**Kick-off: hybrid petrol-electric octocopter for hire**

A rental firm hires out survey and inspection aircraft by the week. Battery machines don't stay up long enough for its customers. It wants an octocopter whose petrol engine generates the power for its electric rotors. Customers' crews change weekly, handle it roughly and mix up parts, so wrong assembly must be impossible or harmless. We will build 100 a year.

**Flight**
- Payload 10 kg, for at least one hour.
- Electrical system 42 V, with 4.5 kW continuous from the generator.
- Full thrust at least 1.3 times the loaded weight, for gusts.
- If the engine stops, at least 90 s of powered flight to land.
- Dry mass 15.9 kg, with the firm's satellite terminal (1.1 kg, 234 x 272 mm) and camera turret (0.55 kg) fitted.

**Size and handling**
- At most 2.4 m across the rotor tips, on the longest diagonal.
- Packed, the body fits a case of 0.75 x 0.95 m, 0.75 m high. What comes off travels separately.
- One person packs it and readies it without tools.
- Batteries are charged between flights. Reaching them must not disturb the fuel system.

**Payload interface**
- The firm's payloads clamp to two 10 mm rails, 138 mm apart, and draw up to 100 W at system voltage through M12 connectors.

**Safety and environment**
- It survives a 2 g landing at full load.
- Ground crew can stop engine and rotors, at the aircraft or from a distance, without relying on software.
- Spilled petrol must not reach the exhaust.
- It works outdoors, in light rain.

**Making**
We are a light metal and plastics shop. We can't laminate carbon, and this volume doesn't justify injection moulds. Engine, motor windings and electronic modules can be bought.

## Design

**What full load asks for**

I expect 18.3 kg dry, an estimate until the first aircraft is weighed. With 10 kg of payload and 3.4 kg of petrol it takes off at 31.7 kg, or 311 N.

- Hover: 39 N a rotor. A 650 mm disc has 0.332 m², so the ideal power is 39^1.5 / √(2 x 1.225 x 0.332) = 270 W, or 2.2 kW for eight. At 54% overall efficiency that is 4.0 kW. Everything else takes about 0.2 kW.
- Landing: 31.7 kg x 9.81 x 2 / 4 = 155 N a leg.

**1. Eight overlapping discs on four forked arms**

Coaxial pairs would be compact, but the lower rotor works in the upper one's wash. At about a quarter more power they need 5.0 kW, and the generator has 4.3 kW to spare for rotors. Eight discs in one plane, with 25 mm between tips, measure 2.41 m across.

I let neighbours overlap, except along the sides, and alternate them, upright and inverted, so their planes lie about 119 mm apart. The front pair stands 468 mm apart. The longest diagonal is 2.18 m. The overlap costs some efficiency.

Each arm is a fork with a motor 388 mm out on each of its two branches. This halves the number of joints that eight single arms would need. Every arm has the same inverted and upright rotor, so any arm flies at any corner. Lamps on the arms would make the front two differ, so they stand on the front roots, which stay on the body.

**2. Tubes sized for stiffness**

Roots and branches are eight-sided 6063-T6 tube, 22 x 34 x 1.2 mm, with a section modulus near 900 mm³.

- Branch at the fork's mouth: 60 N x 348 mm = 20.9 N m, or 23 MPa. It bends 0.8 mm.
- Root at its outer block: 120 N x 483 mm = 58 N m, about 70 MPa at the dowel hole.

**3. An arm joint without play**

A plain sliding spigot with a locking pin needs play to go in. With 0.15 mm a side over 50 mm, the motors would rock by 0.3 / 50 x 300 = 1.8 mm.

So the root's end is a slit clamp. A bought cam lever draws its jaws together, and their bevels wedge the spigot down. The lever's stud lies in a notch across the spigot and holds the arm in even with the lever open. The notch is on top only, so an upside-down arm won't take the stud. A keyed plug connects both motors as the arm slides home.

**4. Direct-drive motors**

At full thrust the ideal 515 W becomes about 790 W at the shaft. At 4,400 rpm (461 rad/s) that is 1.7 N m, against 1.5 N m rated and 2.6 N m peak. Hover needs 1.1 N m. No reducer is needed. Two 6901 bearings, shut in between base and saddle, take thrust both ways. Each motor leans 3° about its branch, so its thrust adds to its yaw torque. Blades swing on plain 6 mm pins in double shear. Four screws hold each propeller, on a 22 mm circle if it is upright and on a 25 mm one if it is inverted. However a propeller is turned, its holes miss the other hand's threads by 1.5 mm, and have only 0.2 mm of play, so neither fits the other's motor.

**5. Fuel in the middle, engine behind**

An engine amidships would push the fuel aft. At 245 mm, 3.4 kg makes a trim moment of 8.2 N m that vanishes during the flight. I put the tanks beside the rotor centre and hang the engine head down between two prongs at the back. Batteries, terminal and turret balance it in front.

The 50 cc two-stroke gives 5.2 kW. The generator sits on its crankshaft and takes 4.2 N m x 1,152 rad/s = 4.8 kW, which is 4.5 kW on the bus. It also starts the engine. Four spring isolators carry the engine module.

**6. A box frame**

A root brings 120 N x 510 mm = 61 N m inboard. In a single 3 mm plate, 100 mm wide, that is 61,200 / 150 = 408 MPa. Two 3 mm phenolic plates, 46 mm apart, take it as a 1.25 kN couple. Upright walls join them. Three of these form a duct, through which a fan cools the eight motor controllers.

**7. Legs and rails**

Legs are 20 x 1 mm 6061-T6 tube, splayed 19°. Landing bends one with 155 x sin 19° x 415 mm = 20.9 N m, or 78 MPa. A rail takes half the payload between hangers 200 mm apart: 50 x 200 / 4 / 85 = 29 MPa, twice that at 2 g. The turret has its own carrier on rubber dampers.

**8. Petrol, power and signals**

- A weighted felt pickup follows the fuel in each tank. Hoses join at a filter and go on to the pump on the left prong. A tray under the filter drains overboard there. A dam behind the tanks keeps spills from running aft over the exhaust.
- Two five-cell packs in series float on the bus, with a 175 A fuse between them and a pull-out link.
- Motor leads run inside the tubes. Generator leads have a loop for the engine's shake.
- The autopilot rides on gel posts with a steel weight: √(4,000 / 0.082) / 2π = 35 Hz, below rotor and engine speeds.
- Engine and rotors have separate stop loops. The button opens both; a remote receiver opens either by relay.

**How each family is made**

- Tubes: sawn; roots and branches are also drilled in jigs, and roots are slit and notched for the arm clamp.
- Joint pieces: milled from 6061, with 7075 for the two-part tube clamps and the propeller hubs. Round motor and generator pieces are turned.
- Engine plate and exhaust flange: laser-cut. The header is mandrel-bent and welded.
- Frame plates: routed from phenolic sheet, with tabs that place the walls.
- Covers: vacuum-formed polycarbonate, nominally 1.2 mm, with leaning walls so they leave the tool.
- Tanks: rotationally moulded polyethylene; the mould forms the neck thread.
- Brackets, lugs and grilles: printed nylon, which needs no tool.
- Bought: engine, windings, magnets, bearings, blades, cam levers, packs, motor controllers, tuned pipe, turret and terminal.
- Power board, autopilot and engine controller: our own FR4 boards.

**Assembly and service**

1. Fit switches, dam, hangers, controllers and ignition to the belly plate.
2. Bond roots, sleeves and blocks; screw them down. Seal the rear roots' holes for lamp leads, which only the front ones use.
3. Close the box with the deck; add boards, filter and packs.
4. Lower in the engine module; fit the exhaust.
5. Clamp on the legs, the front ones with the lamps, strap in the tanks, then fit rails and turret.
6. Fit the cowl, then the nose with its terminal.
7. Slide in the arms, set each nut, shut the levers, and fit the propellers.

Four thumb screws free the nose and uncover the packs. The hoses lie in open notches and stay connected.

**Verdicts**

- 10 kg payload: met for the rails with the load between their hangers, 59 MPa at 2 g against a yield of 240 MPa. It must not hang from the rails' free front ends. Crews will hang it there all the same, so the rails have 2 mm walls: at 2 g, 100 N x 114 mm / 85 mm³ = 134 MPa, where 1 mm walls would take 197 MPa. At the back the rails end at their hangers, since a load behind these could touch the hot exhaust header.
- One hour: to be tested. At an assumed 0.5 kg/kWh, 4.5 kW at the shaft burns 2.3 kg an hour, so 3.4 kg lasts about 1.5 h. The engine then runs at 87% of its peak.
- 42 V and 4.5 kW: to be tested. The generator is rated for it, but the air-cooled engine must hold 4.8 of its 5.2 kW continuously. Hover at full load uses 4.2 kW only if the assumed 54% holds with overlapping rotors.
- Thrust: met, 480 / 311 = 1.54 against 1.3. The slit arm joint is still to be load-tested at that thrust.
- Engine out: met by calculation. 80% of 185 Wh lasts 127 s at 4.2 kW; 90 s are asked.
- Dry mass: missed, 18.3 kg estimated against 15.9. Aluminium tubes and the engine that lifts them are the price of a frame we can make. Will the firm accept 18.3 kg?
- Span: met, 2.18 m of 2.4 m.
- Packed size: met, about 0.64 x 0.78 x 0.66 m in 0.75 x 0.95 x 0.75 m.
- No tools: met for the arms, and for charging, since thumb screws hold the nose. Its chin has one on each side, 156 mm apart; two a side would stand 9 mm apart and leave no room for fingers. Whether one person manages alone is to be tried.
- Batteries apart from fuel: met, the nose comes off with the hoses connected.
- Rails: met, 10 mm tubes, 2 x 69 = 138 mm apart.
- 100 W through M12: met. The power board feeds the two sockets with 110 W together. The turret takes 10 W of it, so 100 W are left while it runs; a feed of 100 W would leave 90 W.
- 2 g landing: met for the leg tube, about 80 MPa, or 160 if only two legs touch, of the same 240; the whole leg is to be drop-tested.
- Stopping without software: met, by remote. At the aircraft the button is out of reach while the rotors turn: it is under the belly, inside their ring. So each aircraft comes with two transmitters, one of them for whoever stands by it, and the receiver obeys both. The bus has no contactor, so it stays live until the link is pulled.
- Petrol off the exhaust: to be tested with a deliberate spill.
- Light rain: missed. The cowl's louvres have gaps of about 2 mm above the rectifier. Overlapping the slats wouldn't be enough: each one leans, and would still drip inside off its low edge. They need gutters that drain over the cowl and leave room for the cooling air. Their form has to be worked out, then tested for rain and cooling. The nose grille's 2.4 mm slots face forward, ahead of the fuse, and need a baffle that drains.
- Mix-ups: met for arms, lamps and whole propellers. Any arm goes to any corner, the lamps stay on the body, and a whole propeller fits only motors of its own hand. On the power board, 42 V, 12 V and 5 V plugs are coded apart, or the terminal's would fit the lamps' socket, and the autopilot's the radio's. Not shown for an arm nut set too loose, which lets the arm rock, or for the packs' plugs: the nut needs a stop at its setting, the plugs need coding. Missed for the stop transmitters: one from another aircraft stops that aircraft, not this one. Each bears its aircraft's number, which the crew must check before starting. Missed inside the workshop: a loose blade or bell of either hand still fits, so spare propellers come whole, and the workshop checks these parts. Both misses stay open: starting must require the aircraft's own transmitter, and blades and bells need seats that differ by hand.
- 100 a year: met without injection moulds. The formed cowl thins to an estimated 0.4 mm at its front shoulders, so I expect to replace some. Rough handling calls for thicker sheet or rounder shoulders, still to be worked out.

**Open points**

- No release without: louvres and a nose grille that drain, and the changes named for cowl and mix-ups, which the model that follows doesn't have yet, and the firm's answer on mass.
- Nor before every test named above is passed.

design.py (build123d, millimetres) builds the pieces and their assembly, and ends with product, the parts list, where each made piece names the folder of its shop programs. Its other words: bodies: what moves as one, the first standing still; joins: how the copies of a body hold; joints: a tree, each at 0 in the pose drawn; flexible: thin and springy; springs: their two ends; cables: drawn only; order: each copy with the way it comes from, and how far; show: about six seconds of the product at work; carries: the load of its use; yearly: how many are made in a year; spec: the ratings, loads, sizes and flows of such a product; drives: what moves each axis; tools: tool points with their payload; balances: it walks, flies, swims or balances. Part 1 of 5:

FILE: design.py
"""Series-hybrid octocopter. X points to the aircraft's left, Y aft and Z up."""

import functools
import math
from collections import defaultdict

from build123d import *


# ---- Layout
ARM_Z = 455  # middle of roots and branches above the floor
FRONT_FORK, REAR_FORK = (234, -332), (270, 332)
MOTOR_REACH = 388  # fork to motor
CANT = 3  # each motor leans about its branch, so that its thrust adds to its yaw torque
ROTOR_ANGLES = {1: 105, 2: 111, 3: 104, 4: 106, 5: 105, 6: 175, 7: 112, 8: 111}
PITCH = {2.5: 0.45, 3: 0.5, 4: 0.7, 5: 0.8, 6: 1.0}
CLEAR = {2.5: 2.9, 3: 3.4, 4: 4.5, 5: 5.5}
BOND = 0.15  # glue line, a side: more than a tube strays
LEG_PLAY, RAIL_PLAY = 0.15, 0.1  # in the slit clamps, before they are drawn shut
GRIP = 0.97  # rubber sleeves are this share of the size that they are pushed onto

# ---- Eight-sided tube. Stations on a root are measured inward from the fork.
TUBE_W, TUBE_H, TUBE_BEVEL, TUBE_R, TUBE_WALL = 22, 34, 6, 3, 1.2
SLEEVE_WALL = 2
ROOT_FROM, ROOT_TO = 24, 275  # from the mouth of its sleeve
SLEEVE_LENGTH, BARREL_D, BARREL_LENGTH, BARREL_GROOVE, EAR_HALF, EAR_TOP = 40, 41, 18, 11, 15, 21
SLEEVE_LIP, MOUTH_LEAD, SLIT_W = 4, 2, 3
JAW_END, JAW_ROOT = 50.5, -5  # a cross slit at this station, down to this height, frees the clamp's two jaws
SPIGOT_TO, SPIGOT_BORE, SPIGOT_LEAD = 74, 15, 0.8
SPIGOT_PLAY, SPIGOT_RELIEF = 0.15, 0.5  # on its four bevels, before the jaws are drawn shut, and on its flats, which never touch
PIN_AT, PIN_Z, PIN_D, NOTCH_W, NOTCH_Z = 39, 14.5, 5, 6, 11.8  # the pin lies in a notch across the spigot, 4 mm above the leads' bore
CAM_R, CAM_THROW, CAM_PAST, LEVER_W, THRUST_T = 6.5, 1.6, 0.2, 10, 1  # a quarter turn draws the stud by 1.4
LOCK_NUT_D, LOCK_NUT_COLLAR, LOCK_NUT_H, PIN_LENGTH, PIN_THREAD = 13, 4, 9, 40, 14
GLUE_HOLE, SLEEVE_GLUE_AT, FORK_GLUE_AT = 2, 58, 35  # epoxy is injected through these, from below
PLUG_BODY, PLUG_DEPTH, PLUG_NOSE, PLUG_REACH, ARM_SOCKET_LENGTH = (27, 16), 12, (24, 13), 9, 28
DOWEL_D, DOWEL_LENGTH = 3, 8
BLOCK_AT, BLOCK_W, BLOCK_H, BLOCK_T, BLOCK_SCREW_Y = (214, 258), 40, 46, 10, 16
FORK_WALL, FORK_ARM, FORK_FLOOR, FORK_BORE = 2.8, 40, 15, 18
FORK_HALF, FORK_TOP, BAR_HALF = TUBE_W / 2 + FORK_WALL, TUBE_H / 2 + FORK_WALL, TUBE_W / 2 + SLEEVE_WALL
FORK_SCREWS, NECK_SCREWS = (20, 27), (10, 17)

# ---- Tube clamps and the end of a branch (from the tube's end, Z toward the motor)
CLAMP_T, CLAMP_HALF, CLAMP_GAP, CLAMP_EAR, CLAMP_EAR_H, CLAMP_SCREW_Y = 6, 14.5, 0.4, 22.5, 5, 19
BAR_LOW, BAR_TOP, BAR_SCREW = 15, 22, (9.5, 18.5)
MOTOR_X, MOTOR_Z = 26, 28
BRANCH_LENGTH = MOTOR_REACH - MOTOR_X - FORK_FLOOR
COLLAR_LENGTH, TONGUE_BACK, COLLAR_SCREW_Z = 12, 24, 6.5
WEB_T, WEB_LOW, WEB_SLOPE, SADDLE_D, SADDLE_T = 10, 8.3, 12, 53, 2.7
WEB_X = MOTOR_X - WEB_T / 2
STRUT_SCREW, STRUT_W, LEAD_SLOT, LEAD_HOLE, LEAD_Z = (8, 11.8), 24, 8, 7, 14
SADDLE_DOWEL, SADDLE_DOWEL_D, SADDLE_DOWEL_LENGTH = (4.8, 19.5), 2, 16  # two of them set the cant

# ---- Motor (from the saddle's face) and propeller
MOTOR_D, MOTOR_PCD, COILS, POLES = 78, 36, 36, 42
BASE_STEP, BASE_SEAT_D, BASE_SEAT_TOP, BASE_NECK_D, BASE_H = 3.5, 50, 9, 28, 17
SHAFT_D, BEARING_D, BEARING_W, BEARING_GAP = 12, 24, 6, 4  # 6901
STACK_TOP = 2 * BEARING_W + BEARING_GAP
RING_LOW, RING_TOP, RING_BORE = 6, 16, 76  # the coils stand out of the magnet ring
BELL_UNDER, BELL_TOP, BOSS_TOP, BOSS_D, SPOKES = 17.6, 19.5, 22.5, 33, 6
PROP_PCD, SHAFT_HEAD_D, SHAFT_HEAD_H, SEAT_TOP = (22, 25), 15, 1.5, 28  # the bell's seat for the shaft rises through the hub, and centres it
HUB_T, POST_H, EYE_D, CAP_T, BLADE_BOLT = 4.5, 9, 19, 2.5, 29
BLADE_PIN_D, BLADE_PIN_HEAD, SHIM_D, SHIM_T = 6, (9, 1.5), 16, 0.5  # a blade swings on a plain pin, between two PTFE washers
BLADE_PIN_FLATS, BLADE_PIN_THREAD = 7, 7
EYE_H = POST_H - 2 * SHIM_T
PROP_D = 650
# radius, leading edge, chord in plan, rise of the leading edge, drop of the trailing edge, thickness
BLADE_ROWS = [(BLADE_BOLT + 4, 7.5, 15, 0.5, 1, 6.5), (45, 9, 20, 1.5, 3.5, 6), (60, 10.5, 32, 3, 11, 5.2), (77, 11.5, 46, 4, 17, 4.6),
              (95, 12, 55, 4.5, 20, 4.4), (115, 12, 57, 5, 19, 4.2), (140, 12, 51, 5, 15, 4), (170, 11.5, 43, 5, 10.5, 3.6),
              (205, 11, 38, 5, 7.5, 3.2), (240, 10, 33, 5, 5.5, 2.8), (275, 9, 29, 5, 4, 2.4), (297, 8.5, 26, 5, 3.5, 2.2),
              (307, 7, 24.5, 3.5, 3, 2.1), (316, 1, 19, -2.5, 2.4, 1.9), (PROP_D / 2, -7, 11, -10, 1.4, 1.7)]
TRAILING_EDGE = 0.8

# ---- Legs and antennas
LEG_CLAMPS, LEG_SEAT, LEG_SPLAY = (78, 116), 29, 19
LEG_AT, LEG_BLOCK_LENGTH = sum(LEG_CLAMPS) / 2, LEG_CLAMPS[1] - LEG_CLAMPS[0] - CLAMP_T
LEG_D, LEG_WALL, LEG_LENGTH = 20, 1, 433
SOCKET_D, SOCKET_LENGTH, SOCKET_FLOOR, SOCKET_LUG = 24, 32, 4, (16, 27.5)
SOCKET_LUG_W, SOCKET_SLIT = 12, 3
FOOT_D, FOOT_H, FOOT_SOLE = 27, 27, 9.7
ANTENNA_OUT, ANTENNA_LENGTH, BRACKET_W = 21, 178, 12
LAMP_D, LAMP_HOLDER, LAMP_Z, LAMP_LEAD_AT, LAMP_LEAD_D = 23, (28, 28), 36, 104.5, 4  # the lead leaves the root's top, under the lamp's bracket

# ---- Frame
PLATE_T = 3
BELLY_TOP, DECK_LOW = ARM_Z - BLOCK_H / 2, ARM_Z + BLOCK_H / 2
BELLY_LOW, DECK_TOP = BELLY_TOP - PLATE_T, DECK_LOW + PLATE_T
BAY_X, BAY_Y, PRONG_END = 90, 187, 287  # the engine hangs between two prongs
DECK_WAIST = 54.8  # the straps draw the tanks against it
BELLY_OUTLINE = [(62, -238), (84, -213), (136, -138), (136, PRONG_END), (BAY_X, PRONG_END), (BAY_X, BAY_Y), (45, BAY_Y), (45, 164)]
DECK_OUTLINE = [(58, -218), (119, -152), (119, -112), (68, -112), (DECK_WAIST, -96), (DECK_WAIST, 117), (119, 117), (119, 146), (136, 160),
                (136, 184), (119, 200), (119, PRONG_END), (BAY_X, PRONG_END), (BAY_X, BAY_Y)]
TANK_WINDOWS, TANK_WINDOW_X, TANK_WINDOW = (-55, 55), 92, (46, 80)
COLUMN = (38, 44)
PRONG_POST, BAY_POST, BELLY_SLOT, BELLY_SLOT_SIZE = (100, 279), (54, 175), (37, 130), (12, 6)
POWER_BOARD_Z, TRAY_Z, BOARD_T = DECK_TOP + 8, DECK_TOP + 8 + 1.6 + 30, 1.6
WEB_INSIDE, WEB_LENGTH, WEB_H, WEB_TABS, TAB_LENGTH = 45, 196, 78, (-66, 66), 24
BULKHEAD_Y, FILTER_Z = 95, DECK_TOP + 68
TRAY_SIZE, BOARD_LIFT = (86, 184), 6
POWER_BOARD_SIZE = (86, 150)
AUTOPILOT_SIZE, AUTOPILOT_HOLE, AUTOPILOT_Y = (66, 66), (28, 28), 0
GEL_D, GEL_H, GEL_STUDS, WEIGHT_T, WEIGHT_WINDOW, AUTOPILOT_LIFT = 10, 12, (8, 6), 2, (30, 30), 8
WEIGHT_Z = TRAY_Z + PLATE_T + GEL_H
AUTOPILOT_Z, ECU_Z = WEIGHT_Z + WEIGHT_T + AUTOPILOT_LIFT, TRAY_Z + PLATE_T + BOARD_LIFT
ECU_SIZE, ECU_HOLE, ECU_Y = (82, 42), (36, 16), 70
# Where the boards' plugs stand, from each board's middle
POWER_PORTS = {"battery plus": (29, -61), "battery minus": (-29, -61), "generator plus": (29, 61), "generator minus": (-29, 61), "autopilot": (-10, -31), "radio": (-27, -31),
               "terminal": (10, -31), "lamps": (27, -31), "payload": (0, -55), "engine": (-12, 32), "engine stop": (-26, 32), "rotor stop": (24, 31), "fan": (6, 31), "enable": (27, 41)}
ESC_PORTS = [(side * 12, y) for y in (-66, -44, 44, 66) for side in (1, -1)]  # on the underside
AUTOPILOT_PORTS = {"supply": (-15, -27), "radio": (0, -27), "switch": (15, -27), "engine": (-16, 27), "receiver": (0, 27), "motors": (16, 27), "turret": (27, 0), "compass": (-27, 0)}
ECU_PORTS = {"supply": (-18, -14.5), "autopilot": (0, -15), "pump": (25, 15), "ignition": (12, 15), "throttle": (-4, 15), "sensors": (-22, 15)}
RADIO_Y, RADIO_SCREW = -72, 22
ESC_X, ESC_ROWS, ESC_SIZE, ESC_SCREW = 27, (-66, -22, 22, 66), (44, 30, 18), 15
RECTIFIER_Y, RECTIFIER_SCREW = 151, (37, 21)
PACK, PACK_Y, BATTERY_FLOOR, BATTERY_SCREW, BATTERY_STRAP_X = (136, 44, 46), -163, 5, (14, 50), 26
SWITCH_AT, STOP_AT, STOP_RECEIVER_AT = (110, -120), (108, -141), (85, -122)  # outboard of rail and carrier, where a hand reaches them
PAYLOAD_SOCKETS, RECEIVER_AT = [(0, -190), (26, -186)], (158, 45)
FUSE_AT, FUSE_SIZE, FUSE_SCREW = (0, -215), (56, 22, 20), 20
LINK_AT, LINK_SIZE, LINK_SCREW, LINK_PLUG, LINK_DEPTH = (-94, -125), (52, 18, 20), 21, (30, 13), 14
SHIELD_Y, SHIELD_SIZE, SHIELD_T = 162, (88, 26), 1
DAM_SCREWS, DRAIN_AT = [(54, 124), (128, 118)], (91, 174)
DAM_H, DAM_WALL, DRAIN_D = 7, 2.4, 5
DRIP_SIZE, DRIP_WALL, DRIP_FLOOR, DRIP_RIM, DRIP_SPOUT_Y, FILTER_D = (52, 34), 1.2, (-9.5, -11.5), -3, 12, 14  # heights from the filter's axis
# Shear walls between belly plate and deck: middle, direction, length, tabs. The first three make the motor controllers' air duct
DUCT_WALL, FAN_WALL, PRONG_WALL = ((51.5, 1), 90, 196, (-32, 32)), ((0, -98.5), 0, 106, (-34, 34)), ((114, 244), 90, 76, (-20, 20))
SEAT_DEPTH, FAN_SIZE, FAN_DEPTH, FAN_SCREW, FAN_HOLE = 2, 40, 28, 16, 3.5  # a 40 mm fan has plain holes, 32 apart

# ---- Covers: each face is a point and its outward normal, on the left side
COVER_WALL, COVER_R, SHOULDER_R, COVER_HEM, BODY_HALF = 1.2, 15, 28, 430, 141
LINING = COVER_WALL + 2 * BOND  # from a cover's outside to what lies behind it: the free side of a formed wall strays
NOSE_DRAW = 18  # the nose leaves its tool, and the aircraft, this far forward of upright
NOSE_ARCH, COWL_ARCH = [(-245, 390), (-239, 478), (-217, 478), (-185, 390)], [(173, 390), (181, 478), (225, 478), (233, 390)]  # round the roots, in Y and Z
ARCH_R, TRIM_W, TRIM_T = 8, 5, 1.2
DRAFT = math.tan(math.radians(1.5))  # the covers' upright walls lean, as those of any shell made on a tool
FLANK = ((BODY_HALF, 0, 490), (1, 0, DRAFT))
ROOF, RIDGE_H = Location((0, -105, 577), (4.3, 0, 0)), 4
SPINE_HALF, SKIRT_H, SPINE_END = 53, 17, 113
WINDSCREEN = Plane((0, -237, 538), x_dir=(1, 0, 0), z_dir=(0, -0.72, 0.69))
CHIN = Plane((0, -260, COVER_HEM), x_dir=(1, 0, 0), z_dir=(0, -56, -16))
NOSE_FACES = (FLANK, *((tuple(p.origin), tuple(p.z_dir)) for p in (Plane(ROOF), WINDSCREEN, CHIN)), ((0, -276, 0), (0, -1, 0)),
              ((97, -203, 571), (0.75, -0.5, 0.43)), ((BODY_HALF, -217, 470), (0.72, -0.69, -0.06)))
TANK_BAY = [(SPINE_HALF, 160), (SPINE_HALF, -88), (71, -108), (180, -108), (180, 160)]
RIDGE_OUTLINE = [(17, 230), (26, 0), (57, -88), (57, -130)]
NOSE_GRILLE, NOSE_SLATS = [(68, 0), (66, 40), (56, 53)], 8
LUG_X, LUG_H, CHIN_LUG, PILOT, INSERT_D, INSERT_LENGTH = 128, 11, (70, -220), 2.3, 4, 6
CHIN_SCREW_X, CHIN_SCREW_Y, SPINE_DISC, SPINE_DISC_D = 78, 12, 103, 28
NOSE_LUG, COWL_LUGS = (LUG_X + BOND, -122), [(LUG_X, 140), (LUG_X, 270)]  # the nose's flanks come out thinner than the cowl's
LUG_SCREW_Y, LUG_SCREW_Z, THUMB_HEAD = 5, 6, (8, 7)
COWL_FRONT, COWL_TOP = 111, Location((0, 130, 590), (-3.6, 0, 0))
COWL_FACES = (FLANK, (tuple(COWL_TOP.position), tuple(Plane(COWL_TOP).z_dir)), ((0, COWL_FRONT, COVER_HEM), (0, -1, DRAFT)),
              ((0, 355, 520), (0, 1, DRAFT)), ((BODY_HALF, 287, 520), (0.79, 0.61, DRAFT)))
COWL_GRILLE, COWL_SLATS = [(88, 6), (102, 24), (102, 98), (56, 138)], 12
COWL_BUMPERS = [(113, 18), (113, 134)]
COWL_INLET, COWL_OUTLET = [(62, 420), (58, 572)], [(121, 420), (95, 500), (80, 508)]  # to the electronics, and for pipe, filter and hot air
PATCH_D, PATCH_H, GROUND_D, GROUND_T, PATCH_SEAT = 22, 8, 60, 0.8, -3.5
PATCH_AT = [(86, 25), (-89, 95)]
COMPASS_AT, COMPASS_SIZE = (-76, 168), (20, 20, 7)  # in the tail, on the side away from ignition and pump, 200 mm from the bus
GRILLE_LAP, HOSE_PORT, HOSE_NOTCH, SENSOR_PORTS = 4, (37, 210), 9, (38, 48)
TERMINAL, TERMINAL_SIZE = Location((0, -111, 603), (6.8, 0, 0)), (234, 272, 11)
TERMINAL_SCREWS, TERMINAL_LEAD, TERMINAL_PAD, TERMINAL_DOUBLER = (6, 34), -28, 4, 3

# ---- Tanks
TANK_INSIDE, TANK_FRONT, TANK_BACK, TANK_R, TANK_WALL = 55, -105, 110, 12, 2.5
TANK_TOP = Location((0, 0, 580), (3.2, 0, 0))
TANK_FACES = (((BODY_HALF, 0, 0), (1, 0, 0)), (tuple(TANK_TOP.position), tuple(Plane(TANK_TOP).z_dir)), ((TANK_INSIDE, 0, 0), (-1, 0, 0)), ((0, TANK_FRONT, 0), (0, -1, 0)),
              ((0, TANK_BACK, 0), (0, 1, 0)), ((0, 0, BELLY_TOP), (0, 0, -1)), ((TANK_INSIDE, -85, 0), (-0.74, -0.67, 0)))
NECK, NECK_D, NECK_TOP, OUTLET, OUTLET_D = (92, 62), 28, 609, (76, 90), 8
PICKUP_LENGTH, PICKUP_D = 20, 5
PROBE_X, PROBE_Z, PROBE_LENGTH = 66, 574, 137  # the level probe stands in a pocket under the strap, and ends 2.5 above the tank's floor
PROBE_POCKET, PROBE_POCKET_R = [(40, 14), (73, 5)], 2  # its floor widens toward the spine, where the lead leaves
CLUNK_Y, CLUNK_D, CLUNK_LENGTH, CLUNK_BARB, HOSE_D = -50, 16, 22, 8, 7  # on its slack hose the clunk follows the fuel to any corner
NECK_BORE, CAP_PITCH, CAP_DEPTH, THREAD_H, THREAD_PLAY = 21, 3, 12, 1, 0.3  # the mould forms two turns of DIN 168 GL28 round thread outside the neck
OUTLET_Z = TANK_TOP.position.Z + OUTLET[1] * math.tan(math.radians(TANK_TOP.orientation.X)) + 0.3
STRAP_Y, STRAP_W, STRAP_T, STRAP_SLOT_Z = 9, 18, 1.2, 547
ANCHOR_X, ANCHOR_SCREW = 126, 16

# ---- Engine (from the middle of the crankshaft)
ENGINE = Location((0, 245, 450))
ISOLATOR_X, ISOLATOR_Y, ISOLATOR_H = 104, (212, 264), 30
ENGINE_PLATE_LOW, ENGINE_PLATE_T = DECK_TOP + ISOLATOR_H, 4
CASE_TOP, CASE_FACE, CYLINDER_X, ENGINE_BOLTS = 38, -22, 12, [(x, y) for x in (-12, 30) for y in (-24, 24)]
ENGINE_SPACER_H = ENGINE_PLATE_LOW - ENGINE.position.Z - CASE_TOP
IGNITION_AT, IGNITION_SCREW = (127, 239), 8
IGNITION_SIZE = (22, 38, 40)  # it stands in the left prong, under the deck: off the shaking engine, and far below the positioning antennas
CASE_D, CYLINDER_D = 64, 50  # crankcase, and the cylinder round its 42 mm bore
ADAPTER_D, ADAPTER_T, ADAPTER_PCD, ADAPTER_HUB_D, ADAPTER_BORE, ADAPTER_LENGTH = 88, 4, 52, 36, 28, 44
PHASE_PCD, PHASE_ANGLES, PHASE_HOLE, PHASE_D = 75, (-110, -90, -70), 8, 6  # the leads leave through the adapter's flange, away from the rotor
ADAPTER_VENT_PCD, ADAPTER_VENT = 72, 11  # cooling air
GENERATOR_D, GENERATOR_FROM, GENERATOR_TO, GENERATOR_WEB, GENERATOR_BORE, GENERATOR_STACK = 86, 16, 52, 4, 80, 30
CRANK_D, CRANK_END_D, CUP_HUB_D, CUP_HUB_TO, KEY_W, KEY_TO = 14, 11.6, 26, 60, 3, 8.2  # taper 1:5 with a Woodruff key
CRANK_WASHER = (23, 8.4, 4)  # DIN 6340: 15 kN from the nut press the hub with 50 MPa
CRANK_TIP, GASKET_T = CUP_HUB_TO + CRANK_WASHER[2] + 8.5, 0.5
PORT = ENGINE * Location((-2, -40, -62), (0, 0, 25)) * Rot(90, 0, 0)  # Z leaves the exhaust port
HEADER_D, HEADER_WALL, HEADER_OUT, HEADER_R, HEADER_BACK, HEADER_LEAN = 19, 1, 75, 32, 40, 32
FLANGE_T, FLANGE_SCREW = 3, 18
INTAKE = ENGINE * Location((4, 36, -52), (-110, 0, 0))  # Z leaves the inlet port
THROTTLE_LENGTH, THROTTLE_SCREW = 72, 17
INLET_RING, INLET_CORD, INLET_GROOVE = 18, 1.5, (2.1, 1.15)  # O-ring, squeezed by 23%
PUMP_AT, PUMP_D, PUMP_PINCH = (103, 304), 24, (5, -16.5, 11)  # the pinch screw's head, from the pump's foot
STAY_X, STAY_Y = -52, (271, 319)

# ---- Payload rails and turret
RAIL_X, RAIL_Z, RAIL_D, RAIL_WALL, RAIL_FROM, RAIL_TO = 69, 385, 10, 2, -314, 4  # 10 mm payload rail; it ends at its rear hanger, away from the hot header
HANGER_Y, HANGER_T, HANGER_SCREW, PINCH_Z = (-200, 0), 6, 8, 9
TURRET_Y, CARRIER_Z, CARRIER_REACH = -205, 374, 62
SHELF_TOP, SHELF_T, RAIL_CLAMP_T, DAMPER_X, DAMPER_Y, DAMPER_NECK = -21, 3, 10, 10, 15, 7
JAW_HALF, JAW_SCREW_Z, JAW_RELIEF = 9, 6.8, -15
TURRET_TOP, TURRET_PCD, YOKE_TOP, TILT_Z, TURRET_D, HEAD_W = 340, 32, 321, 255, 76, 50


# ---- Helpers
def both(points):
    """Points of the left side, followed by their mirror images."""
    return [*points, *[(-x, *rest) for x, *rest in reversed(points)]]


def corners(x, y):
    return [(x, y), (-x, y), (-x, -y), (x, -y)]


def on_circle(d, count=4, start=45):
    return [(d / 2 * math.cos(math.radians(start + k * 360 / count)), d / 2 * math.sin(math.radians(start + k * 360 / count))) for k in range(count)]


def outline(points, radius=0):
    with BuildSketch(mode=Mode.PRIVATE) as sketch:
        turn = sum(a[0] * b[1] - a[1] * b[0] for a, b in zip(points, [*points[1:], points[0]]))
        Polygon(*(points if turn > 0 else points[::-1]), align=None)
        if radius:
            fillet(sketch.vertices(), radius)
    return sketch.sketch


def octagon(grow=0.0):
    """The tube's section, grown all round."""
    y, z, bevel = TUBE_W / 2 + grow, TUBE_H / 2 + grow, TUBE_BEVEL + grow * (2 - math.sqrt(2))
    return outline(both([(y - bevel, -z), (y, bevel - z), (y, z - bevel), (y - bevel, z)]), TUBE_R + grow)


def along_x(sketch, start, end, mode=Mode.ADD):
    """A section in Y and Z, extruded along X."""
    extrude(Plane.YZ.offset(start) * sketch, end - start, dir=(1, 0, 0), mode=mode)


def along_y(sketch, start, end, mode=Mode.ADD):
    """A section in X and Z, extruded along Y."""
    extrude(Plane.XZ.offset(-start) * sketch, end - start, dir=(0, 1, 0), mode=mode)


def along_z(sketch, start, end, mode=Mode.ADD):
    extrude(Plane.XY.offset(start) * sketch, end - start, dir=(0, 0, 1), mode=mode)


def rod(at, way, d, length, mode=Mode.ADD):
    add(Solid.make_cylinder(d / 2, length, Plane(at, z_dir=way)), mode=mode)


def block(x, y, z, mode=Mode.ADD, radius=0):
    """A box between two values on each axis, with round upright corners."""
    along_z(outline([(x[0], y[0]), (x[1], y[0]), (x[1], y[1]), (x[0], y[1])], radius), *z, mode=mode)


def hole(at, way, d, depth):
    rod(at, way, d, depth, Mode.SUBTRACT)


def holes(points, z, d, depth):
    """Holes that go up from z."""
    add([Solid.make_cylinder(d / 2, depth, Plane((x, y, z))) for x, y in points], mode=Mode.SUBTRACT)


def tapped(at, way, d, depth):
    """A blind thread, with the core hole three pitches deeper."""
    hole(at, way, d, depth)
    hole(at, way, d - PITCH[d], depth + 3 * PITCH[d])


def turned(profile, plane=Plane.XY, mode=Mode.ADD):
    """A profile of (radius, height), revolved about the plane's Z."""
    revolve(plane.location * (Plane.XZ * outline(profile)), Axis(plane.origin, plane.z_dir), mode=mode)


def slot(length, width, at=(0, 0), angle=0):
    with BuildSketch(mode=Mode.PRIVATE) as sketch:
        with Locations(at):
            SlotOverall(length, width, rotation=angle)
    return sketch.sketch


def window(size, at=(0, 0), radius=4):
    return outline([(at[0] + x, at[1] + y) for x, y in corners(size[0] / 2, size[1] / 2)], radius)


@functools.cache
def faceted(faces, radius, shoulder, inset=0.0, mirrored=True):
    """The convex body inside flat faces, with all its edges rounded, and more so between the first two faces; inset shrinks it evenly."""
    core = Solid.make_box(400, 900, 400, Plane((-200, -450, 300)))
    for k, (point, normal) in enumerate(faces):
        if k == 2:
            core = core.fillet(shoulder - radius, [e for e in core.faces().sort_by(Axis.Z)[-1].edges() if e.length > 800 and abs(e.center().X) < 199])
        point, normal = Vector(point), Vector(normal).normalized()
        for side in (1, -1) if mirrored and abs(normal.X) > 1e-6 else (1,):
            way = Vector(side * normal.X, normal.Y, normal.Z)
            core = core.split(Plane(Vector(side * point.X, point.Y, point.Z) - way * radius, z_dir=way), Keep.BOTTOM)
    return core.offset_3d(None, radius - inset, kind=Kind.ARC)


def spot(frame, x=0, y=0, z=0):
    return (frame * Pos(x, y, z)).position


def way(frame, x=0, y=0, z=1):
    return spot(frame, x, y, z) - frame.position


def lug_screws(lug):
    """Where the two screws into a cover's lug bear on the flank."""
    side, z = math.copysign(1, lug.position.X), BELLY_TOP + LUG_SCREW_Z
    return [Location(Plane((side * (BODY_HALF - (z - FLANK[0][2]) * DRAFT), lug.position.Y + y, z), z_dir=(side, 0, DRAFT))) for y in (-LUG_SCREW_Y, LUG_SCREW_Y)]


# Frames of the four roots: origin at the fork, X outward
ROOTS = {"front right": Location((-FRONT_FORK[0], FRONT_FORK[1], ARM_Z), (0, 0, -135)), "rear right": Location((-REAR_FORK[0], REAR_FORK[1], ARM_Z), (0, 0, 135)),
         "rear left": Location((*REAR_FORK, ARM_Z), (0, 0, 45)), "front left": Location((*FRONT_FORK, ARM_Z), (0, 0, -45))}
BLOCK_SCREWS = [tuple(spot(root, -s, y))[:2] for root in ROOTS.values() for s in BLOCK_AT for y in (-BLOCK_SCREW_Y, BLOCK_SCREW_Y)]
ESC_SCREWS = [(x + dx, y) for y in ESC_ROWS for x in (ESC_X, -ESC_X) for dx in (-ESC_SCREW, ESC_SCREW)]
WALLS = {name: [(Location((side * x, y, 0), (0, 0, turn)), places) for side in ((1, -1) if x else (1,))]
         for name, ((x, y), turn, _, places) in (("Duct wall", DUCT_WALL), ("Fan wall", FAN_WALL), ("Prong wall", PRONG_WALL))}
BATTERY_LINE_SCREWS = [(x + side * screw, y) for (x, y), screw in ((FUSE_AT, FUSE_SCREW), (LINK_AT, LINK_SCREW)) for side in (1, -1)]
HANGER_SCREWS = [(x + dx, y) for y in HANGER_Y for x in (RAIL_X, -RAIL_X) for dx in (-HANGER_SCREW, HANGER_SCREW)]
ANCHOR_SCREWS = both([(ANCHOR_X, STRAP_Y + dy) for dy in (-ANCHOR_SCREW, ANCHOR_SCREW)])
IGNITION_SCREWS = [(IGNITION_AT[0], IGNITION_AT[1] + y) for y in (-IGNITION_SCREW, IGNITION_SCREW)]
ISOLATORS = both([(ISOLATOR_X, y) for y in ISOLATOR_Y])
RECTIFIER_SCREWS = [(x, RECTIFIER_Y + y) for x, y in corners(*RECTIFIER_SCREW)]
BATTERY_SCREWS = [(x, PACK_Y + y) for x, y in corners(*BATTERY_SCREW)]
AUTOPILOT_POSTS = [(x, AUTOPILOT_Y + y) for x, y in corners(*AUTOPILOT_HOLE)]
ECU_POSTS = [(x, ECU_Y + y) for x, y in corners(*ECU_HOLE)]
DAMPERS = [(x + dx, y) for x, y in corners(RAIL_X, CARRIER_REACH) for dx in (-DAMPER_X, DAMPER_X)]
COVER_SCREWS = both([NOSE_LUG, *COWL_LUGS])
CHIN_SCREWS = [Location(CHIN) * Pos(x, y, 0) for x, y in both([(CHIN_SCREW_X, CHIN_SCREW_Y)])]
RIDGE = ROOF * Pos(0, 0, RIDGE_H)
NOSE_PULL = way(Rot(NOSE_DRAW, 0, 0))
LEAD_PORT = spot(RIDGE, 0, TERMINAL_LEAD)
FLANK_INSIDE = Location(Plane(FLANK[0], x_dir=(0, 1, 0), z_dir=FLANK[1]).offset(-LINING - BOND))  # the cowl's flanks come out thickest
NOSE_LUG_AT, COWL_LUG_AT = ([Location((x, y, BELLY_TOP), (0, 0, 0 if x > 0 else 180)) for x, y in both(points)] for points in ([NOSE_LUG], COWL_LUGS))
COWL_HOLES = [(at.position, -way(at), CLEAR[3]) for lug in COWL_LUG_AT for at in lug_screws(lug)]
# Holes in the nose: mouth, direction, diameter
NOSE_HOLES = [*((Vector(x, -276, 493), Vector(0, 1, 0), 2.5) for x, _ in both([(x, 0) for x in SENSOR_PORTS])),
              *((at.position, -way(at), CLEAR[3]) for at in [*CHIN_SCREWS, *(screw for lug in NOSE_LUG_AT for screw in lug_screws(lug))]),
              *((spot(RIDGE, 0, y), -way(RIDGE), CLEAR[4]) for y in TERMINAL_SCREWS), (LEAD_PORT, -NOSE_PULL, 14)]


def arch(points, grow=0.0):
    """The room round a left root, open downward."""
    return Solid.extrude((Plane.YZ.offset(100) * offset(outline(points, ARCH_R), grow, mode=Mode.PRIVATE)).face(), (60, 0, 0))


def arch_trim(faces, points):
    """A rubber channel, pushed over the edge of a left arch."""
    wall = lambda outer, inner: faceted(faces, COVER_R, SHOULDER_R, outer) - faceted(faces, COVER_R, SHOULDER_R, inner)
    with BuildPart() as trim:
        add(wall(-TRIM_T, COVER_WALL + TRIM_T) & arch(points, TRIM_W))
        add(arch(points, -TRIM_T), mode=Mode.SUBTRACT)
        add(wall(0, COVER_WALL) - arch(points), mode=Mode.SUBTRACT)
        block((0, 200), (-400, 500), (200, COVER_HEM), Mode.SUBTRACT)
    return trim.part


def make_cowl_trim():
    return arch_trim(COWL_FACES, COWL_ARCH)


def make_nose_trim_left():
    return arch_trim(NOSE_FACES, NOSE_ARCH)


def make_nose_trim_right():
    with BuildPart() as trim:
        add(make_nose_trim_left())
        mirror(about=Plane.YZ, mode=Mode.REPLACE)
    return trim.part


def nose_opening(grow=0.0):
    return outline(both([(x + grow, y + grow if y else -8) for x, y in NOSE_GRILLE]), 4)


@functools.cache
def nose_skin(inset):
    """Nose and spine as a full body, shrunk by inset."""
    with BuildPart(mode=Mode.PRIVATE) as skin:
        add(faceted(NOSE_FACES, COVER_R, SHOULDER_R, inset))
        # The ridge widens from the spine to the windscreen
        foot = ROOF * Pos(0, 0, -inset - 0.5) * outline(both([(x + 7 - inset / 2, y) for x, y in RIDGE_OUTLINE]))
        crest = RIDGE * Pos(0, 0, -inset) * outline(both([(x - inset / 2, y) for x, y in RIDGE_OUTLINE]))
        ridge = Solid.make_loft([foot.wire(), crest.wire()], True)
        add(ridge.split(Plane(spot(ROOF, 0, -78, 4 - inset), z_dir=(0, -0.34, 0.94)), Keep.BOTTOM))
        # Recess in the windscreen
        loft([WINDSCREEN.offset(0.5 - inset) * window((128 + inset, 44 + inset), (0, 7), 8), WINDSCREEN.offset(-3 - inset) * window((116 + inset, 34 + inset), (0, 7), 4)],
             ruled=True, mode=Mode.SUBTRACT)
        r = SPINE_DISC_D / 2 - inset / 2
        turned([(0, -1), (r + 1, -1), (r - 1, 1), (0, 1)], Plane(RIDGE * Pos(0, SPINE_DISC, -inset)))
    return skin.part


def make_nose_cover():
    with BuildPart() as cover:
        add(nose_skin(0))
        add(nose_skin(COVER_WALL), mode=Mode.SUBTRACT)
        block((-200, 200), (SPINE_END, 500), (200, 700), Mode.SUBTRACT)
        block((-200, 200), (-400, 500), (200, COVER_HEM), Mode.SUBTRACT)
        for side in (1, -1):
            along_z(outline([(side * x, y) for x, y in TANK_BAY], 8), 200, 700, Mode.SUBTRACT)
        add([arch(NOSE_ARCH), arch(NOSE_ARCH).mirror(Plane.YZ)], mode=Mode.SUBTRACT)
        extrude(CHIN.offset(2) * nose_opening(), 6, dir=(0, 1, 0), mode=Mode.SUBTRACT)
        # The hoses lie in open notches, so that the cover lifts off without them
        for x, y in both([HOSE_PORT]):
            along_z(slot(30, HOSE_NOTCH, (x, spot(ROOF, x, y).Y + 15 - HOSE_NOTCH / 2), 90), 560, 620, Mode.SUBTRACT)
        for mouth, direction, d in NOSE_HOLES:
            hole(mouth - direction * 4, direction, d, 12)
    return cover.part


def make_spine_frame():
    """Bonded under the spine: a skirt beside each tank, a doubler under the terminal, and two ribs that stand on the bulkheads"""
    x, low = SPINE_HALF - 2, DECK_TOP + WEB_H
    with BuildPart() as frame:
        for side in (1, -1):
            extrude(ROOF * window((1.5, 208), (side * x, 110), 0), -SKIRT_H)
            block((side * 14, side * x), (-BULKHEAD_Y - PLATE_T / 2, -BULKHEAD_Y + PLATE_T / 2), (low, 620))
        along_y(outline(both([(14, low), (14, 584), (x, 584), (x, 620)])), BULKHEAD_Y - PLATE_T / 2, BULKHEAD_Y + PLATE_T / 2)
        extrude(RIDGE * window((36, 48), (0, sum(TERMINAL_SCREWS) / 2)), -LINING - TERMINAL_DOUBLER)
        add(nose_skin(LINING), mode=Mode.INTERSECT)
        for y in TERMINAL_SCREWS:
            hole(spot(RIDGE, 0, y), -way(RIDGE), CLEAR[4], LINING + TERMINAL_DOUBLER)
    return frame.part


def make_cover_lug():
    """Bonded and screwed inside a cover's flank, which lies toward +X; it stands on the belly plate, and takes a heat-set insert"""
    wall = lambda z: FLANK_INSIDE.position.X - LUG_X - (BELLY_TOP + z - FLANK_INSIDE.position.Z) * DRAFT
    with BuildPart() as lug:
        along_y(outline([(wall(0) - 2, 0), (wall(0), 0), (wall(24), 24), (wall(24) - 2, 24)]), -10, 10)
        rod((0, 0, 0), (0, 0, 1), 11, LUG_H)
        block((2, wall(LUG_H) - 1), (-LUG_SCREW_Y - 3.5, LUG_SCREW_Y + 3.5), (0, LUG_H))
        hole((0, 0, 0), (0, 0, 1), INSERT_D, LUG_H)
        for at in lug_screws(COWL_LUG_AT[0]):
            screw = COWL_LUG_AT[0].inverse() * at
            hole(screw.position, -way(screw), PILOT, 11)
    return lug.part


def make_thumb_screw():
    d, height = THUMB_HEAD
    with BuildPart() as screw:
        turned([(0, -8), (1.5, -8), (1.5, 0), (3, 0), (3, 2), (d / 2, 2), (d / 2, height - 0.5), (d / 2 - 0.5, height), (0, height)])
        holes(on_circle(d + 0.4, 12), 2, 1, height)
    return screw.part


def make_hose_grommet():
    """Open toward +Y, like the notch that it lines; the roof's outside is z = 0."""
    aft = SPINE_END - spot(ROOF, *HOSE_PORT).Y - 1
    with BuildPart() as grommet:
        for width, low, high in ((17, 0, 2), (HOSE_NOTCH - 0.4, -LINING, 0), (13, -LINING - 1, -LINING)):
            along_z(slot(40, width, (0, 20 - width / 2), 90), low, high)
        along_z(slot(40, 5.2, (0, 20 - 2.6), 90), -5, 5, Mode.SUBTRACT)
        block((-20, 20), (aft, 60), (-5, 5), Mode.SUBTRACT)
    return grommet.part


def make_chin_bracket():
    """Screwed to the belly plate; its two arms take the screws that go through the nose from the front"""
    x, y = CHIN_LUG
    with BuildPart() as bracket:
        for side in (1, -1):
            run = Vector(side * (CHIN_SCREW_X - x + 1), CHIN.origin.Y - 8 - y)
            along_z(slot(run.length + 10, 10, (side * x + run.X / 2, y + run.Y / 2), math.degrees(math.atan2(run.Y, run.X))), BELLY_TOP, BELLY_TOP + CHIN_SCREW_Y + 5)
        block((-x, x), (y - 15, y - 9), (BELLY_TOP, BELLY_TOP + 4))
        split(bisect_by=CHIN.offset(-LINING), keep=Keep.BOTTOM)
        holes(both([CHIN_LUG]), BELLY_TOP, PILOT, LUG_H)
        for at in CHIN_SCREWS:
            hole(at.position, -way(at), INSERT_D, LINING + INSERT_LENGTH + 3)
    return bracket.part


def make_nose_grille():
    """Z stands out of the chin."""
    pitch = 2 * (NOSE_GRILLE[0][0] - 2) / NOSE_SLATS
    with BuildPart() as grille:
        face = nose_opening(-0.4) & Pos(0, -1) * nose_opening(-0.4) & window((200, 200), (0, 101), 0)
        along_z(face, -LINING, -0.7)
        along_z(outline(both([(x + GRILLE_LAP, y + GRILLE_LAP if y else 1) for x, y in NOSE_GRILLE[:2]] + [(NOSE_GRILLE[2][0] + 6, NOSE_GRILLE[2][1] + 1.5)])), -LINING - 1.5, -LINING)
        rim = Solid.extrude(face.face().moved(Pos(0, 0, -1)), (0, 0, 5))
        for k in range(NOSE_SLATS):
            x = (k - (NOSE_SLATS - 1) / 2) * pitch
            add(Solid.make_cylinder(11, 60, Plane((x, -2, -9.5), z_dir=(0, 1, 0))) & rim)
            if k:
                along_z(slot(42, 2.4, (x - pitch / 2, 27), 90), -5, 5, Mode.SUBTRACT)
    return grille.part

def cowl_skin(inset):
    with BuildPart(mode=Mode.PRIVATE) as skin:
        add(faceted(COWL_FACES, COVER_R, SHOULDER_R, inset))
        recess = lambda grow, z: COWL_TOP * Pos(0, 0, z - inset) * outline(both([(17 + grow + inset / 2, 160 - grow - inset / 2), (25 + grow + inset / 2, 240)]), 5)
        loft([recess(5, 0.5), recess(0, -4)], ruled=True, mode=Mode.SUBTRACT)
        for x, y in both(COWL_BUMPERS):
            turned([(0, -3), (10 - inset / 2, -3), (8 - 0.7 * inset, 2), (6 - 0.7 * inset, 3), (0, 3)], Plane(COWL_TOP * Pos(x, y, -inset)))
    return skin.part


def cowl_opening(grow=0.0):
    return offset(outline(both([(x, y + 3) for x, y in COWL_GRILLE]), 8), grow, mode=Mode.PRIVATE)


def make_cowl():
    with BuildPart() as cowl:
        add(cowl_skin(0))
        add(cowl_skin(COVER_WALL), mode=Mode.SUBTRACT)
        block((-200, 200), (0, 500), (200, COVER_HEM), Mode.SUBTRACT)
        along_y(outline(both(COWL_OUTLET), 6), 300, 370, Mode.SUBTRACT)
        along_y(outline(both(COWL_INLET), 6), 100, 122, Mode.SUBTRACT)
        block((-200, 200), (100, COWL_FRONT + COVER_R), (420, BELLY_TOP), Mode.SUBTRACT)  # the front wall stands on the belly plate
        add([arch(COWL_ARCH), arch(COWL_ARCH).mirror(Plane.YZ)], mode=Mode.SUBTRACT)
        extrude(COWL_TOP * Pos(0, 0, 2) * cowl_opening(), 6, dir=(0, 0, -1), mode=Mode.SUBTRACT)
        for mouth, direction, d in COWL_HOLES:
            hole(mouth - direction * 4, direction, d, 12)
    return cowl.part


def make_cowl_grille():
    """Louvres that run fore and aft; Z stands out of the cowl."""
    pitch = 2 * (COWL_GRILLE[1][0] - 4) / COWL_SLATS
    with BuildPart() as grille:
        along_z(cowl_opening(-0.4), -LINING, 1)
        along_z(cowl_opening(2), -LINING - 1.5, -LINING)
        along_z(cowl_opening(-4), -5, 5, Mode.SUBTRACT)
        rim = Solid.extrude(cowl_opening(-2).face().moved(Pos(0, 0, -3)), (0, 0, 4))
        for k in range(COWL_SLATS):
            x = (k - (COWL_SLATS - 1) / 2) * pitch
            out = math.copysign(pitch / 2 - 1, x)
            slat = outline([(x - out, -2.8), (x + out, -0.6), (x + out, 0.8), (x - out, -1.4)])
            add(Solid.extrude((Plane.XZ * slat).face(), (0, 150, 0)) & rim)
        for x, y in PATCH_AT:  # seats for the positioning antennas
            rod((x, y, PATCH_SEAT), (0, 0, 1), PATCH_D, 1.5)
    return grille.part


def make_terminal_pad():
    """Bedded in sealant, so that no rain follows screws and leads into the nose."""
    with BuildPart() as pad:
        along_z(outline(both([(48, -72), (24, 0), (20, 84)]), 6), BOND, TERMINAL_PAD)
        holes([(0, y) for y in TERMINAL_SCREWS], 0, CLEAR[4], TERMINAL_PAD)
        along_z(outline(both([(36, -64), (16, -6)]), 4), 0, TERMINAL_PAD, Mode.SUBTRACT)
        along_z(window((24, 32), (0, 60)), 0, TERMINAL_PAD, Mode.SUBTRACT)
    return pad.part


def make_terminal():
    """Its foot lies on z = 0."""
    face = (RIDGE * Pos(0, 0, TERMINAL_PAD)).inverse() * TERMINAL
    width, length, edge = TERMINAL_SIZE
    with BuildPart() as terminal:
        extrude(face * window((width, length), radius=5), -edge)
        chamfer(terminal.faces().sort_by(Axis.Z)[-1].edges(), 1)
        loft([face * Pos(0, 0, -edge) * window((width - 6, length - 6), radius=3), window((130, 196), (0, 18), 3)], ruled=True)
        for y in TERMINAL_SCREWS:
            hole((0, y, 0), (0, 0, 1), 4, 10)
    return terminal.part


# ---- Tanks
def neck_turns(at, turns, grow=0.0):
    """Turns of the round thread, counted down from the neck's rim, which is at at."""
    r = NECK_D / 2 - THREAD_H + 0.1
    helix = Edge.make_helix(CAP_PITCH, CAP_PITCH, r)
    turn = Solid.sweep(Face(Wire.make_circle(THREAD_H - 0.1 + grow, Plane.XZ.shift_origin((r, 0, 0)))), helix, is_frenet=True)
    return [Pos(at) * Pos(0, 0, -k * CAP_PITCH) * turn for k in turns]


def tank_body(side, inset=0.0):
    """The left (1) or right (-1) tank as a full body, shrunk by inset."""
    with BuildPart(mode=Mode.PRIVATE) as body:
        add(faceted(TANK_FACES, TANK_R, SHOULDER_R, inset, mirrored=False))
        r, foot = NECK_D / 2 - THREAD_H - inset, spot(TANK_TOP, *NECK).Z
        turned([(0, foot - 10), (r + 4 + inset / 2, foot - 10), (r + 4 + inset / 2, foot - 0.5 - inset), (r, foot + 3.5 - inset / 2), (r, NECK_TOP - inset), (0, NECK_TOP - inset)], Plane((*NECK, 0)))
        floor = outline([(x, STRAP_Y + y) for x, y in [*PROBE_POCKET, *((x, -y) for x, y in PROBE_POCKET[::-1])]], 3)
        pocket = Solid.extrude(floor.face().moved(Pos(0, 0, PROBE_Z + PROBE_POCKET_R)), (0, 0, 20))
        add(pocket.offset_3d(None, PROBE_POCKET_R + inset, kind=Kind.ARC), mode=Mode.SUBTRACT)
        if not inset:
            for k in range(6):  # level marks
                block((BODY_HALF - 1, BODY_HALF + 0.4), (76 if k % 2 else 84, 92), (453.5 + 20 * k, 454.5 + 20 * k))
        if side < 0:
            mirror(about=Plane.YZ, mode=Mode.REPLACE)
        if not inset:
            for turn in neck_turns((side * NECK[0], NECK[1], NECK_TOP), (2, 3)):
                add(turn)
    return body.part


def tank(side):
    with BuildPart() as shell:
        add(tank_body(side))
        add(tank_body(side, TANK_WALL), mode=Mode.SUBTRACT)
        hole((side * NECK[0], NECK[1], NECK_TOP), (0, 0, -1), NECK_BORE, CAP_DEPTH)
        hole((side * OUTLET[0], OUTLET[1], OUTLET_Z), (0, 0, -1), OUTLET_D, 8)
        hole((side * PROBE_X, STRAP_Y, PROBE_Z), (0, 0, -1), OUTLET_D, 8)
    return shell.part


def make_tank_left():
    return tank(1)


def make_tank_right():
    return tank(-1)


def make_tank_cap():
    """It screws over the neck, and seals on its rim."""
    r = NECK_D / 2 - THREAD_H + THREAD_PLAY
    with BuildPart() as cap:
        turned([(r, -CAP_DEPTH), (18, -CAP_DEPTH), (18, 1), (15, 4), (4, 4), (3.5, 6), (0.75, 6), (0.75, 0), (r, 0)])
        holes(on_circle(39, 10), 2 - CAP_DEPTH, 5, 16)
        for turn in neck_turns((0, 0, 0), (2, 3, 4, 5), THREAD_PLAY):
            add(turn, mode=Mode.SUBTRACT)
    return cap.part


def make_pickup():
    """Plain outlet, with a barb under the grommet and a tail for the hose."""
    r = PICKUP_D / 2
    with BuildPart() as pickup:
        turned([(1.5, -PICKUP_LENGTH), (r, -PICKUP_LENGTH), (r, -7.5), (r + 0.4, -5.5), (r, -5.5), (r, 1.5), (4.5, 1.5), (4.5, 3), (r, 3), (r, 6), (1.5, 6)])
    return pickup.part


def make_level_probe():
    """A coaxial capacitor that the fuel fills from its foot. It stands at half the tank's length, so that pitch does not change its reading"""
    r = PICKUP_D / 2
    with BuildPart() as probe:
        turned([(0, -PROBE_LENGTH), (r - 0.5, -PROBE_LENGTH), (r, 1 - PROBE_LENGTH), (r, -7.5), (r + 0.4, -5.5), (r, -5.5), (r, 1.5), (4.5, 1.5), (4.5, 4.5), (0, 4.5)])
    return probe.part


CLUNK = Pos(0, CLUNK_Y - OUTLET[1], BELLY_TOP + TANK_WALL + CLUNK_D / 2 + 0.5 - OUTLET_Z) * Rot(-90, 0, 0)  # from the outlet: Z points aft, along the floor


def make_pickup_hose():
    """From the outlet's tail down and forward to the clunk"""
    end, bend = CLUNK.position, 50
    with BuildPart() as hose:
        with BuildLine(Plane.YZ) as path:
            FilletPolyline((0, CLUNK_BARB - PICKUP_LENGTH), (0, end.Z), (end.Y, end.Z), radius=bend)
        with BuildSketch(Plane.XY.offset(CLUNK_BARB - PICKUP_LENGTH)):
            Circle(HOSE_D / 2)
            Circle(0.9 * PICKUP_D / 2, mode=Mode.SUBTRACT)
        sweep(path=path.wire())
    return hose.part


def make_clunk():
    """A brass weight in a felt sleeve. Wet felt passes no air, so the pump goes on drawing from the other tank when one runs dry"""
    r = PICKUP_D / 2
    with BuildPart() as clunk:
        turned([(1.5, -CLUNK_LENGTH), (CLUNK_D / 2 - 2, -CLUNK_LENGTH), (CLUNK_D / 2, 2 - CLUNK_LENGTH), (CLUNK_D / 2, -2), (CLUNK_D / 2 - 2, 0), (r, 0), (r, CLUNK_BARB), (1.5, CLUNK_BARB)])
    return clunk.part


def make_tank_grommet():
    """Its wall of 1.9 mm is squeezed to 1.5 between the tank and a pickup or probe."""
    bore, r, under = PICKUP_D / 2 - 0.15, OUTLET_D / 2 + 0.25, -TANK_WALL - 0.8
    with BuildPart() as grommet:
        turned([(bore, -5.5), (r - 0.5, -5.5), (r + 0.6, under), (r, under), (r, 0), (6, 0), (6, 1.5), (bore, 1.5)])
    return grommet.part


def make_strap_left():
    y = (STRAP_Y - STRAP_W / 2, STRAP_Y + STRAP_W / 2)
    with BuildPart() as strap:
        add(faceted(TANK_FACES, TANK_R, SHOULDER_R, -STRAP_T - 0.05, mirrored=False))
        add(faceted(TANK_FACES, TANK_R, SHOULDER_R, -0.05, mirrored=False), mode=Mode.SUBTRACT)
        block((0, 200), y, (450, 600), Mode.INTERSECT)
        block((0, 100), (-50, 50), (400, STRAP_SLOT_Z), Mode.SUBTRACT)
        out, inside, low = BODY_HALF + 0.05, TANK_INSIDE - 0.05, BELLY_LOW
        along_y(outline([(out, 451), (out, 438), (137, low), (ANCHOR_X - 13, low), (ANCHOR_X - 13, low - 3.5), (ANCHOR_X - 5, low - 3.5),
                         (ANCHOR_X - 5, low - STRAP_T), (138, low - STRAP_T), (out + STRAP_T, 437.5), (out + STRAP_T, 451)]), *y)
        along_y(outline([(inside, STRAP_SLOT_Z - 0.6), (inside, STRAP_SLOT_Z + 0.6), (WEB_INSIDE, STRAP_SLOT_Z + 0.6), (WEB_INSIDE, STRAP_SLOT_Z + 5),
                         (WEB_INSIDE - 3, STRAP_SLOT_Z + 5), (WEB_INSIDE - 3, STRAP_SLOT_Z - 5), (WEB_INSIDE, STRAP_SLOT_Z - 5), (WEB_INSIDE, STRAP_SLOT_Z - 0.6)]), *y)
    return strap.part


def make_strap_right():
    with BuildPart() as strap:
        add(make_strap_left())
        mirror(about=Plane.YZ, mode=Mode.REPLACE)
    return strap.part


def make_strap_anchor():
    """A loop under the belly plate, which the strap's sewn end can't pass."""
    with BuildPart() as anchor:
        along_z(slot(2 * ANCHOR_SCREW + 10, 10, angle=90), -4, 0)
        block((-6, 6), (-STRAP_W / 2 - 1, STRAP_W / 2 + 1), (-STRAP_T - 0.2, 0), Mode.SUBTRACT)
        holes([(0, -ANCHOR_SCREW), (0, ANCHOR_SCREW)], -4, CLEAR[3], 4)
    return anchor.part


# ---- Propeller blades: X from the bolt outward, Z the way of the thrust
def blade_line(row, share, side):
    """A point of a section, share of the chord behind the leading edge; side 1 is the upper skin, -1 the lower, 0 the mean line."""
    radius, lead, chord, rise, drop, thick = row
    half = (thick - TRAILING_EDGE * 0.6) * 1.3 * math.sqrt(share) * (1 - share) + TRAILING_EDGE / 2 * math.sqrt(share)
    camber = 0.035 * chord * min((radius - BLADE_ROWS[0][0]) / 50, 1) * 4 * share * (1 - share)
    return Vector(radius - BLADE_BOLT, lead - chord * share, rise - drop * share + camber + side * half)


def blade_rows(count=60):
    """Sections at even steps, on curves through BLADE_ROWS that never overshoot them."""
    steps = [b[0] - a[0] for a, b in zip(BLADE_ROWS, BLADE_ROWS[1:])]
    rates = [[(v - u) / h for u, v in zip(a, b)] for a, b, h in zip(BLADE_ROWS, BLADE_ROWS[1:], steps)]
    slopes = [rates[0], *([2 * p * q / (p + q) if p * q > 0 else 0 for p, q in zip(a, b)] for a, b in zip(rates, rates[1:])), rates[-1]]
    rows = []
    for i in range(count):
        s, k = i * sum(steps) / (count - 1), 0
        while k < len(steps) - 1 and s > steps[k]:
            s, k = s - steps[k], k + 1
        t, h = s / steps[k], steps[k]
        rows.append([(1 + 2 * t) * (1 - t) ** 2 * a + t * (1 - t) ** 2 * h * p + t * t * (3 - 2 * t) * b + t * t * (t - 1) * h * q
                     for a, b, p, q in zip(BLADE_ROWS[k], BLADE_ROWS[k + 1], slopes[k], slopes[k + 1])])
    return rows


def blade_section(row):
    shares = [0.02, 0.08, 0.2, 0.38, 0.58, 0.8, 1]
    points = [*(blade_line(row, s, 1) for s in shares[::-1]), blade_line(row, 0, 0), *(blade_line(row, s, -1) for s in shares)]
    return Wire([Edge.make_spline(points, parameters=[-math.sqrt(s) for s in shares[::-1]] + [0] + [math.sqrt(s) for s in shares]), Edge.make_line(points[-1], points[0])])


@functools.cache
def make_blade_anticlockwise():
    with BuildPart() as blade:
        add(Solid.make_loft([blade_section(row) for row in blade_rows()]))
        rod((0, 0, -EYE_H / 2), (0, 0, 1), EYE_D, EYE_H)
        hole((0, 0, -EYE_H / 2), (0, 0, 1), BLADE_PIN_D + 0.05, EYE_H)
    return blade.part


def make_blade_clockwise():
    with BuildPart() as blade:
        add(make_blade_anticlockwise())
        mirror(about=Plane.XZ, mode=Mode.REPLACE)
    return blade.part


def clamp_slit():
    """Along the top and then across, so that the jaws close with 0.35 kN and 160 MPa."""
    block((-JAW_END, -ROOT_FROM), (-SLIT_W / 2, SLIT_W / 2), (0, TUBE_H), Mode.SUBTRACT)
    along_y(slot(TUBE_H + SLIT_W, SLIT_W, (-JAW_END, JAW_ROOT + TUBE_H / 2), 90), -TUBE_W, TUBE_W, Mode.SUBTRACT)


def spigot_section():
    """The root's bore, with play on the bevels and more on the flats."""
    y, z = (size / 2 - TUBE_WALL - SPIGOT_RELIEF for size in (TUBE_W, TUBE_H))
    reach = (TUBE_W + TUBE_H) / 2 - TUBE_BEVEL - (TUBE_WALL + SPIGOT_PLAY) * math.sqrt(2)  # y + z on a bevel
    return outline(both([(reach - z, -z), (y, y - reach), (y, reach - y), (reach - z, z)]), 1)


def make_root():
    """Slit and notched under the arm's clamp; dowels in its floor place the socket and the blocks."""
    with BuildPart() as root:
        along_x(octagon() - octagon(-TUBE_WALL), -ROOT_TO, -ROOT_FROM - SLEEVE_LIP)
        clamp_slit()
        block((-PIN_AT - NOTCH_W / 2, -PIN_AT + NOTCH_W / 2), (-TUBE_W, TUBE_W), (NOTCH_Z, TUBE_H), Mode.SUBTRACT)
        holes([(-s, 0) for s in (LEG_AT, *BLOCK_AT)], -TUBE_H / 2, DOWEL_D, TUBE_WALL)
        holes([(-LAMP_LEAD_AT, 0)], 0, LAMP_LEAD_D, TUBE_H)  # for a lamp's lead; sealed on the rear roots
    return root.part


def make_branch():
    """X runs out from the fork's middle."""
    end = FORK_FLOOR + BRANCH_LENGTH
    with BuildPart() as branch:
        along_x(octagon() - octagon(-TUBE_WALL), FORK_FLOOR, end)
        holes([(x, 0) for x in FORK_SCREWS], -30, CLEAR[2.5], 60)
        for z in (-COLLAR_SCREW_Z, COLLAR_SCREW_Z):
            hole((end - COLLAR_LENGTH / 2, -30, z), (0, 1, 0), CLEAR[3], 60)
    return branch.part


def make_root_sleeve():
    """A slit clamp, bonded on the root up to its lip. The lock pin draws its jaws together, and their bevels wedge the spigot down between the root's lower ones."""
    low = TUBE_H / 2 + SLEEVE_WALL
    with BuildSketch(mode=Mode.PRIVATE) as barrel:
        Circle(BARREL_D / 2)
        add(window((2 * EAR_HALF, EAR_TOP), (0, EAR_TOP / 2), 2))
        fillet([v for v in barrel.vertices() if abs(abs(v.X) - EAR_HALF) < 0.01 and v.Y < PIN_Z], 8)
        add(window((BARREL_D, low), (0, -1.5 * low), 0), mode=Mode.SUBTRACT)
    with BuildPart() as sleeve:
        along_x(octagon(SLEEVE_WALL), -ROOT_FROM - SLEEVE_LENGTH, -ROOT_FROM)
        along_x(barrel.sketch, -PIN_AT - BARREL_LENGTH / 2, -PIN_AT + BARREL_LENGTH / 2)
        along_x(octagon(BOND), -ROOT_FROM - SLEEVE_LENGTH, -ROOT_FROM - SLEEVE_LIP, Mode.SUBTRACT)
        along_x(octagon(-TUBE_WALL), -ROOT_FROM - SLEEVE_LIP, -ROOT_FROM, Mode.SUBTRACT)
        chamfer(sleeve.faces().sort_by(Axis.X)[-1].inner_wires()[0].edges(), MOUTH_LEAD)
        for side in (1, -1):
            block((-PIN_AT - BARREL_GROOVE / 2, -PIN_AT + BARREL_GROOVE / 2), (side * EAR_HALF, side * BARREL_D), (-30, 30), Mode.SUBTRACT)
        clamp_slit()
        hole((-PIN_AT, -EAR_HALF, PIN_Z), (0, 1, 0), CLEAR[PIN_D], 2 * EAR_HALF)
        holes([(-SLEEVE_GLUE_AT, 0)], -low, GLUE_HOLE, SLEEVE_WALL)
    return sleeve.part


def make_root_block():
    """Ties a root to belly plate and deck"""
    with BuildPart() as root_block:
        waist = [(BLOCK_W / 2, -BLOCK_H / 2), (BLOCK_W / 2, -11), (14.5, -5.5), (14.5, 5.5), (BLOCK_W / 2, 11), (BLOCK_W / 2, BLOCK_H / 2)]
        along_x(outline(both(waist)) - octagon(BOND), -BLOCK_T / 2, BLOCK_T / 2)
        fillet([e for e in root_block.edges().filter_by(Axis.X) if abs(abs(e.center().Y) - 14.5) < 0.01], 4)
        for y, side in corners(BLOCK_SCREW_Y, 1):
            tapped((0, y, side * BLOCK_H / 2), (0, 0, -side), 4, 8)
        holes([(0, 0)], -BLOCK_H / 2, DOWEL_D, DOWEL_LENGTH)
    return root_block.part
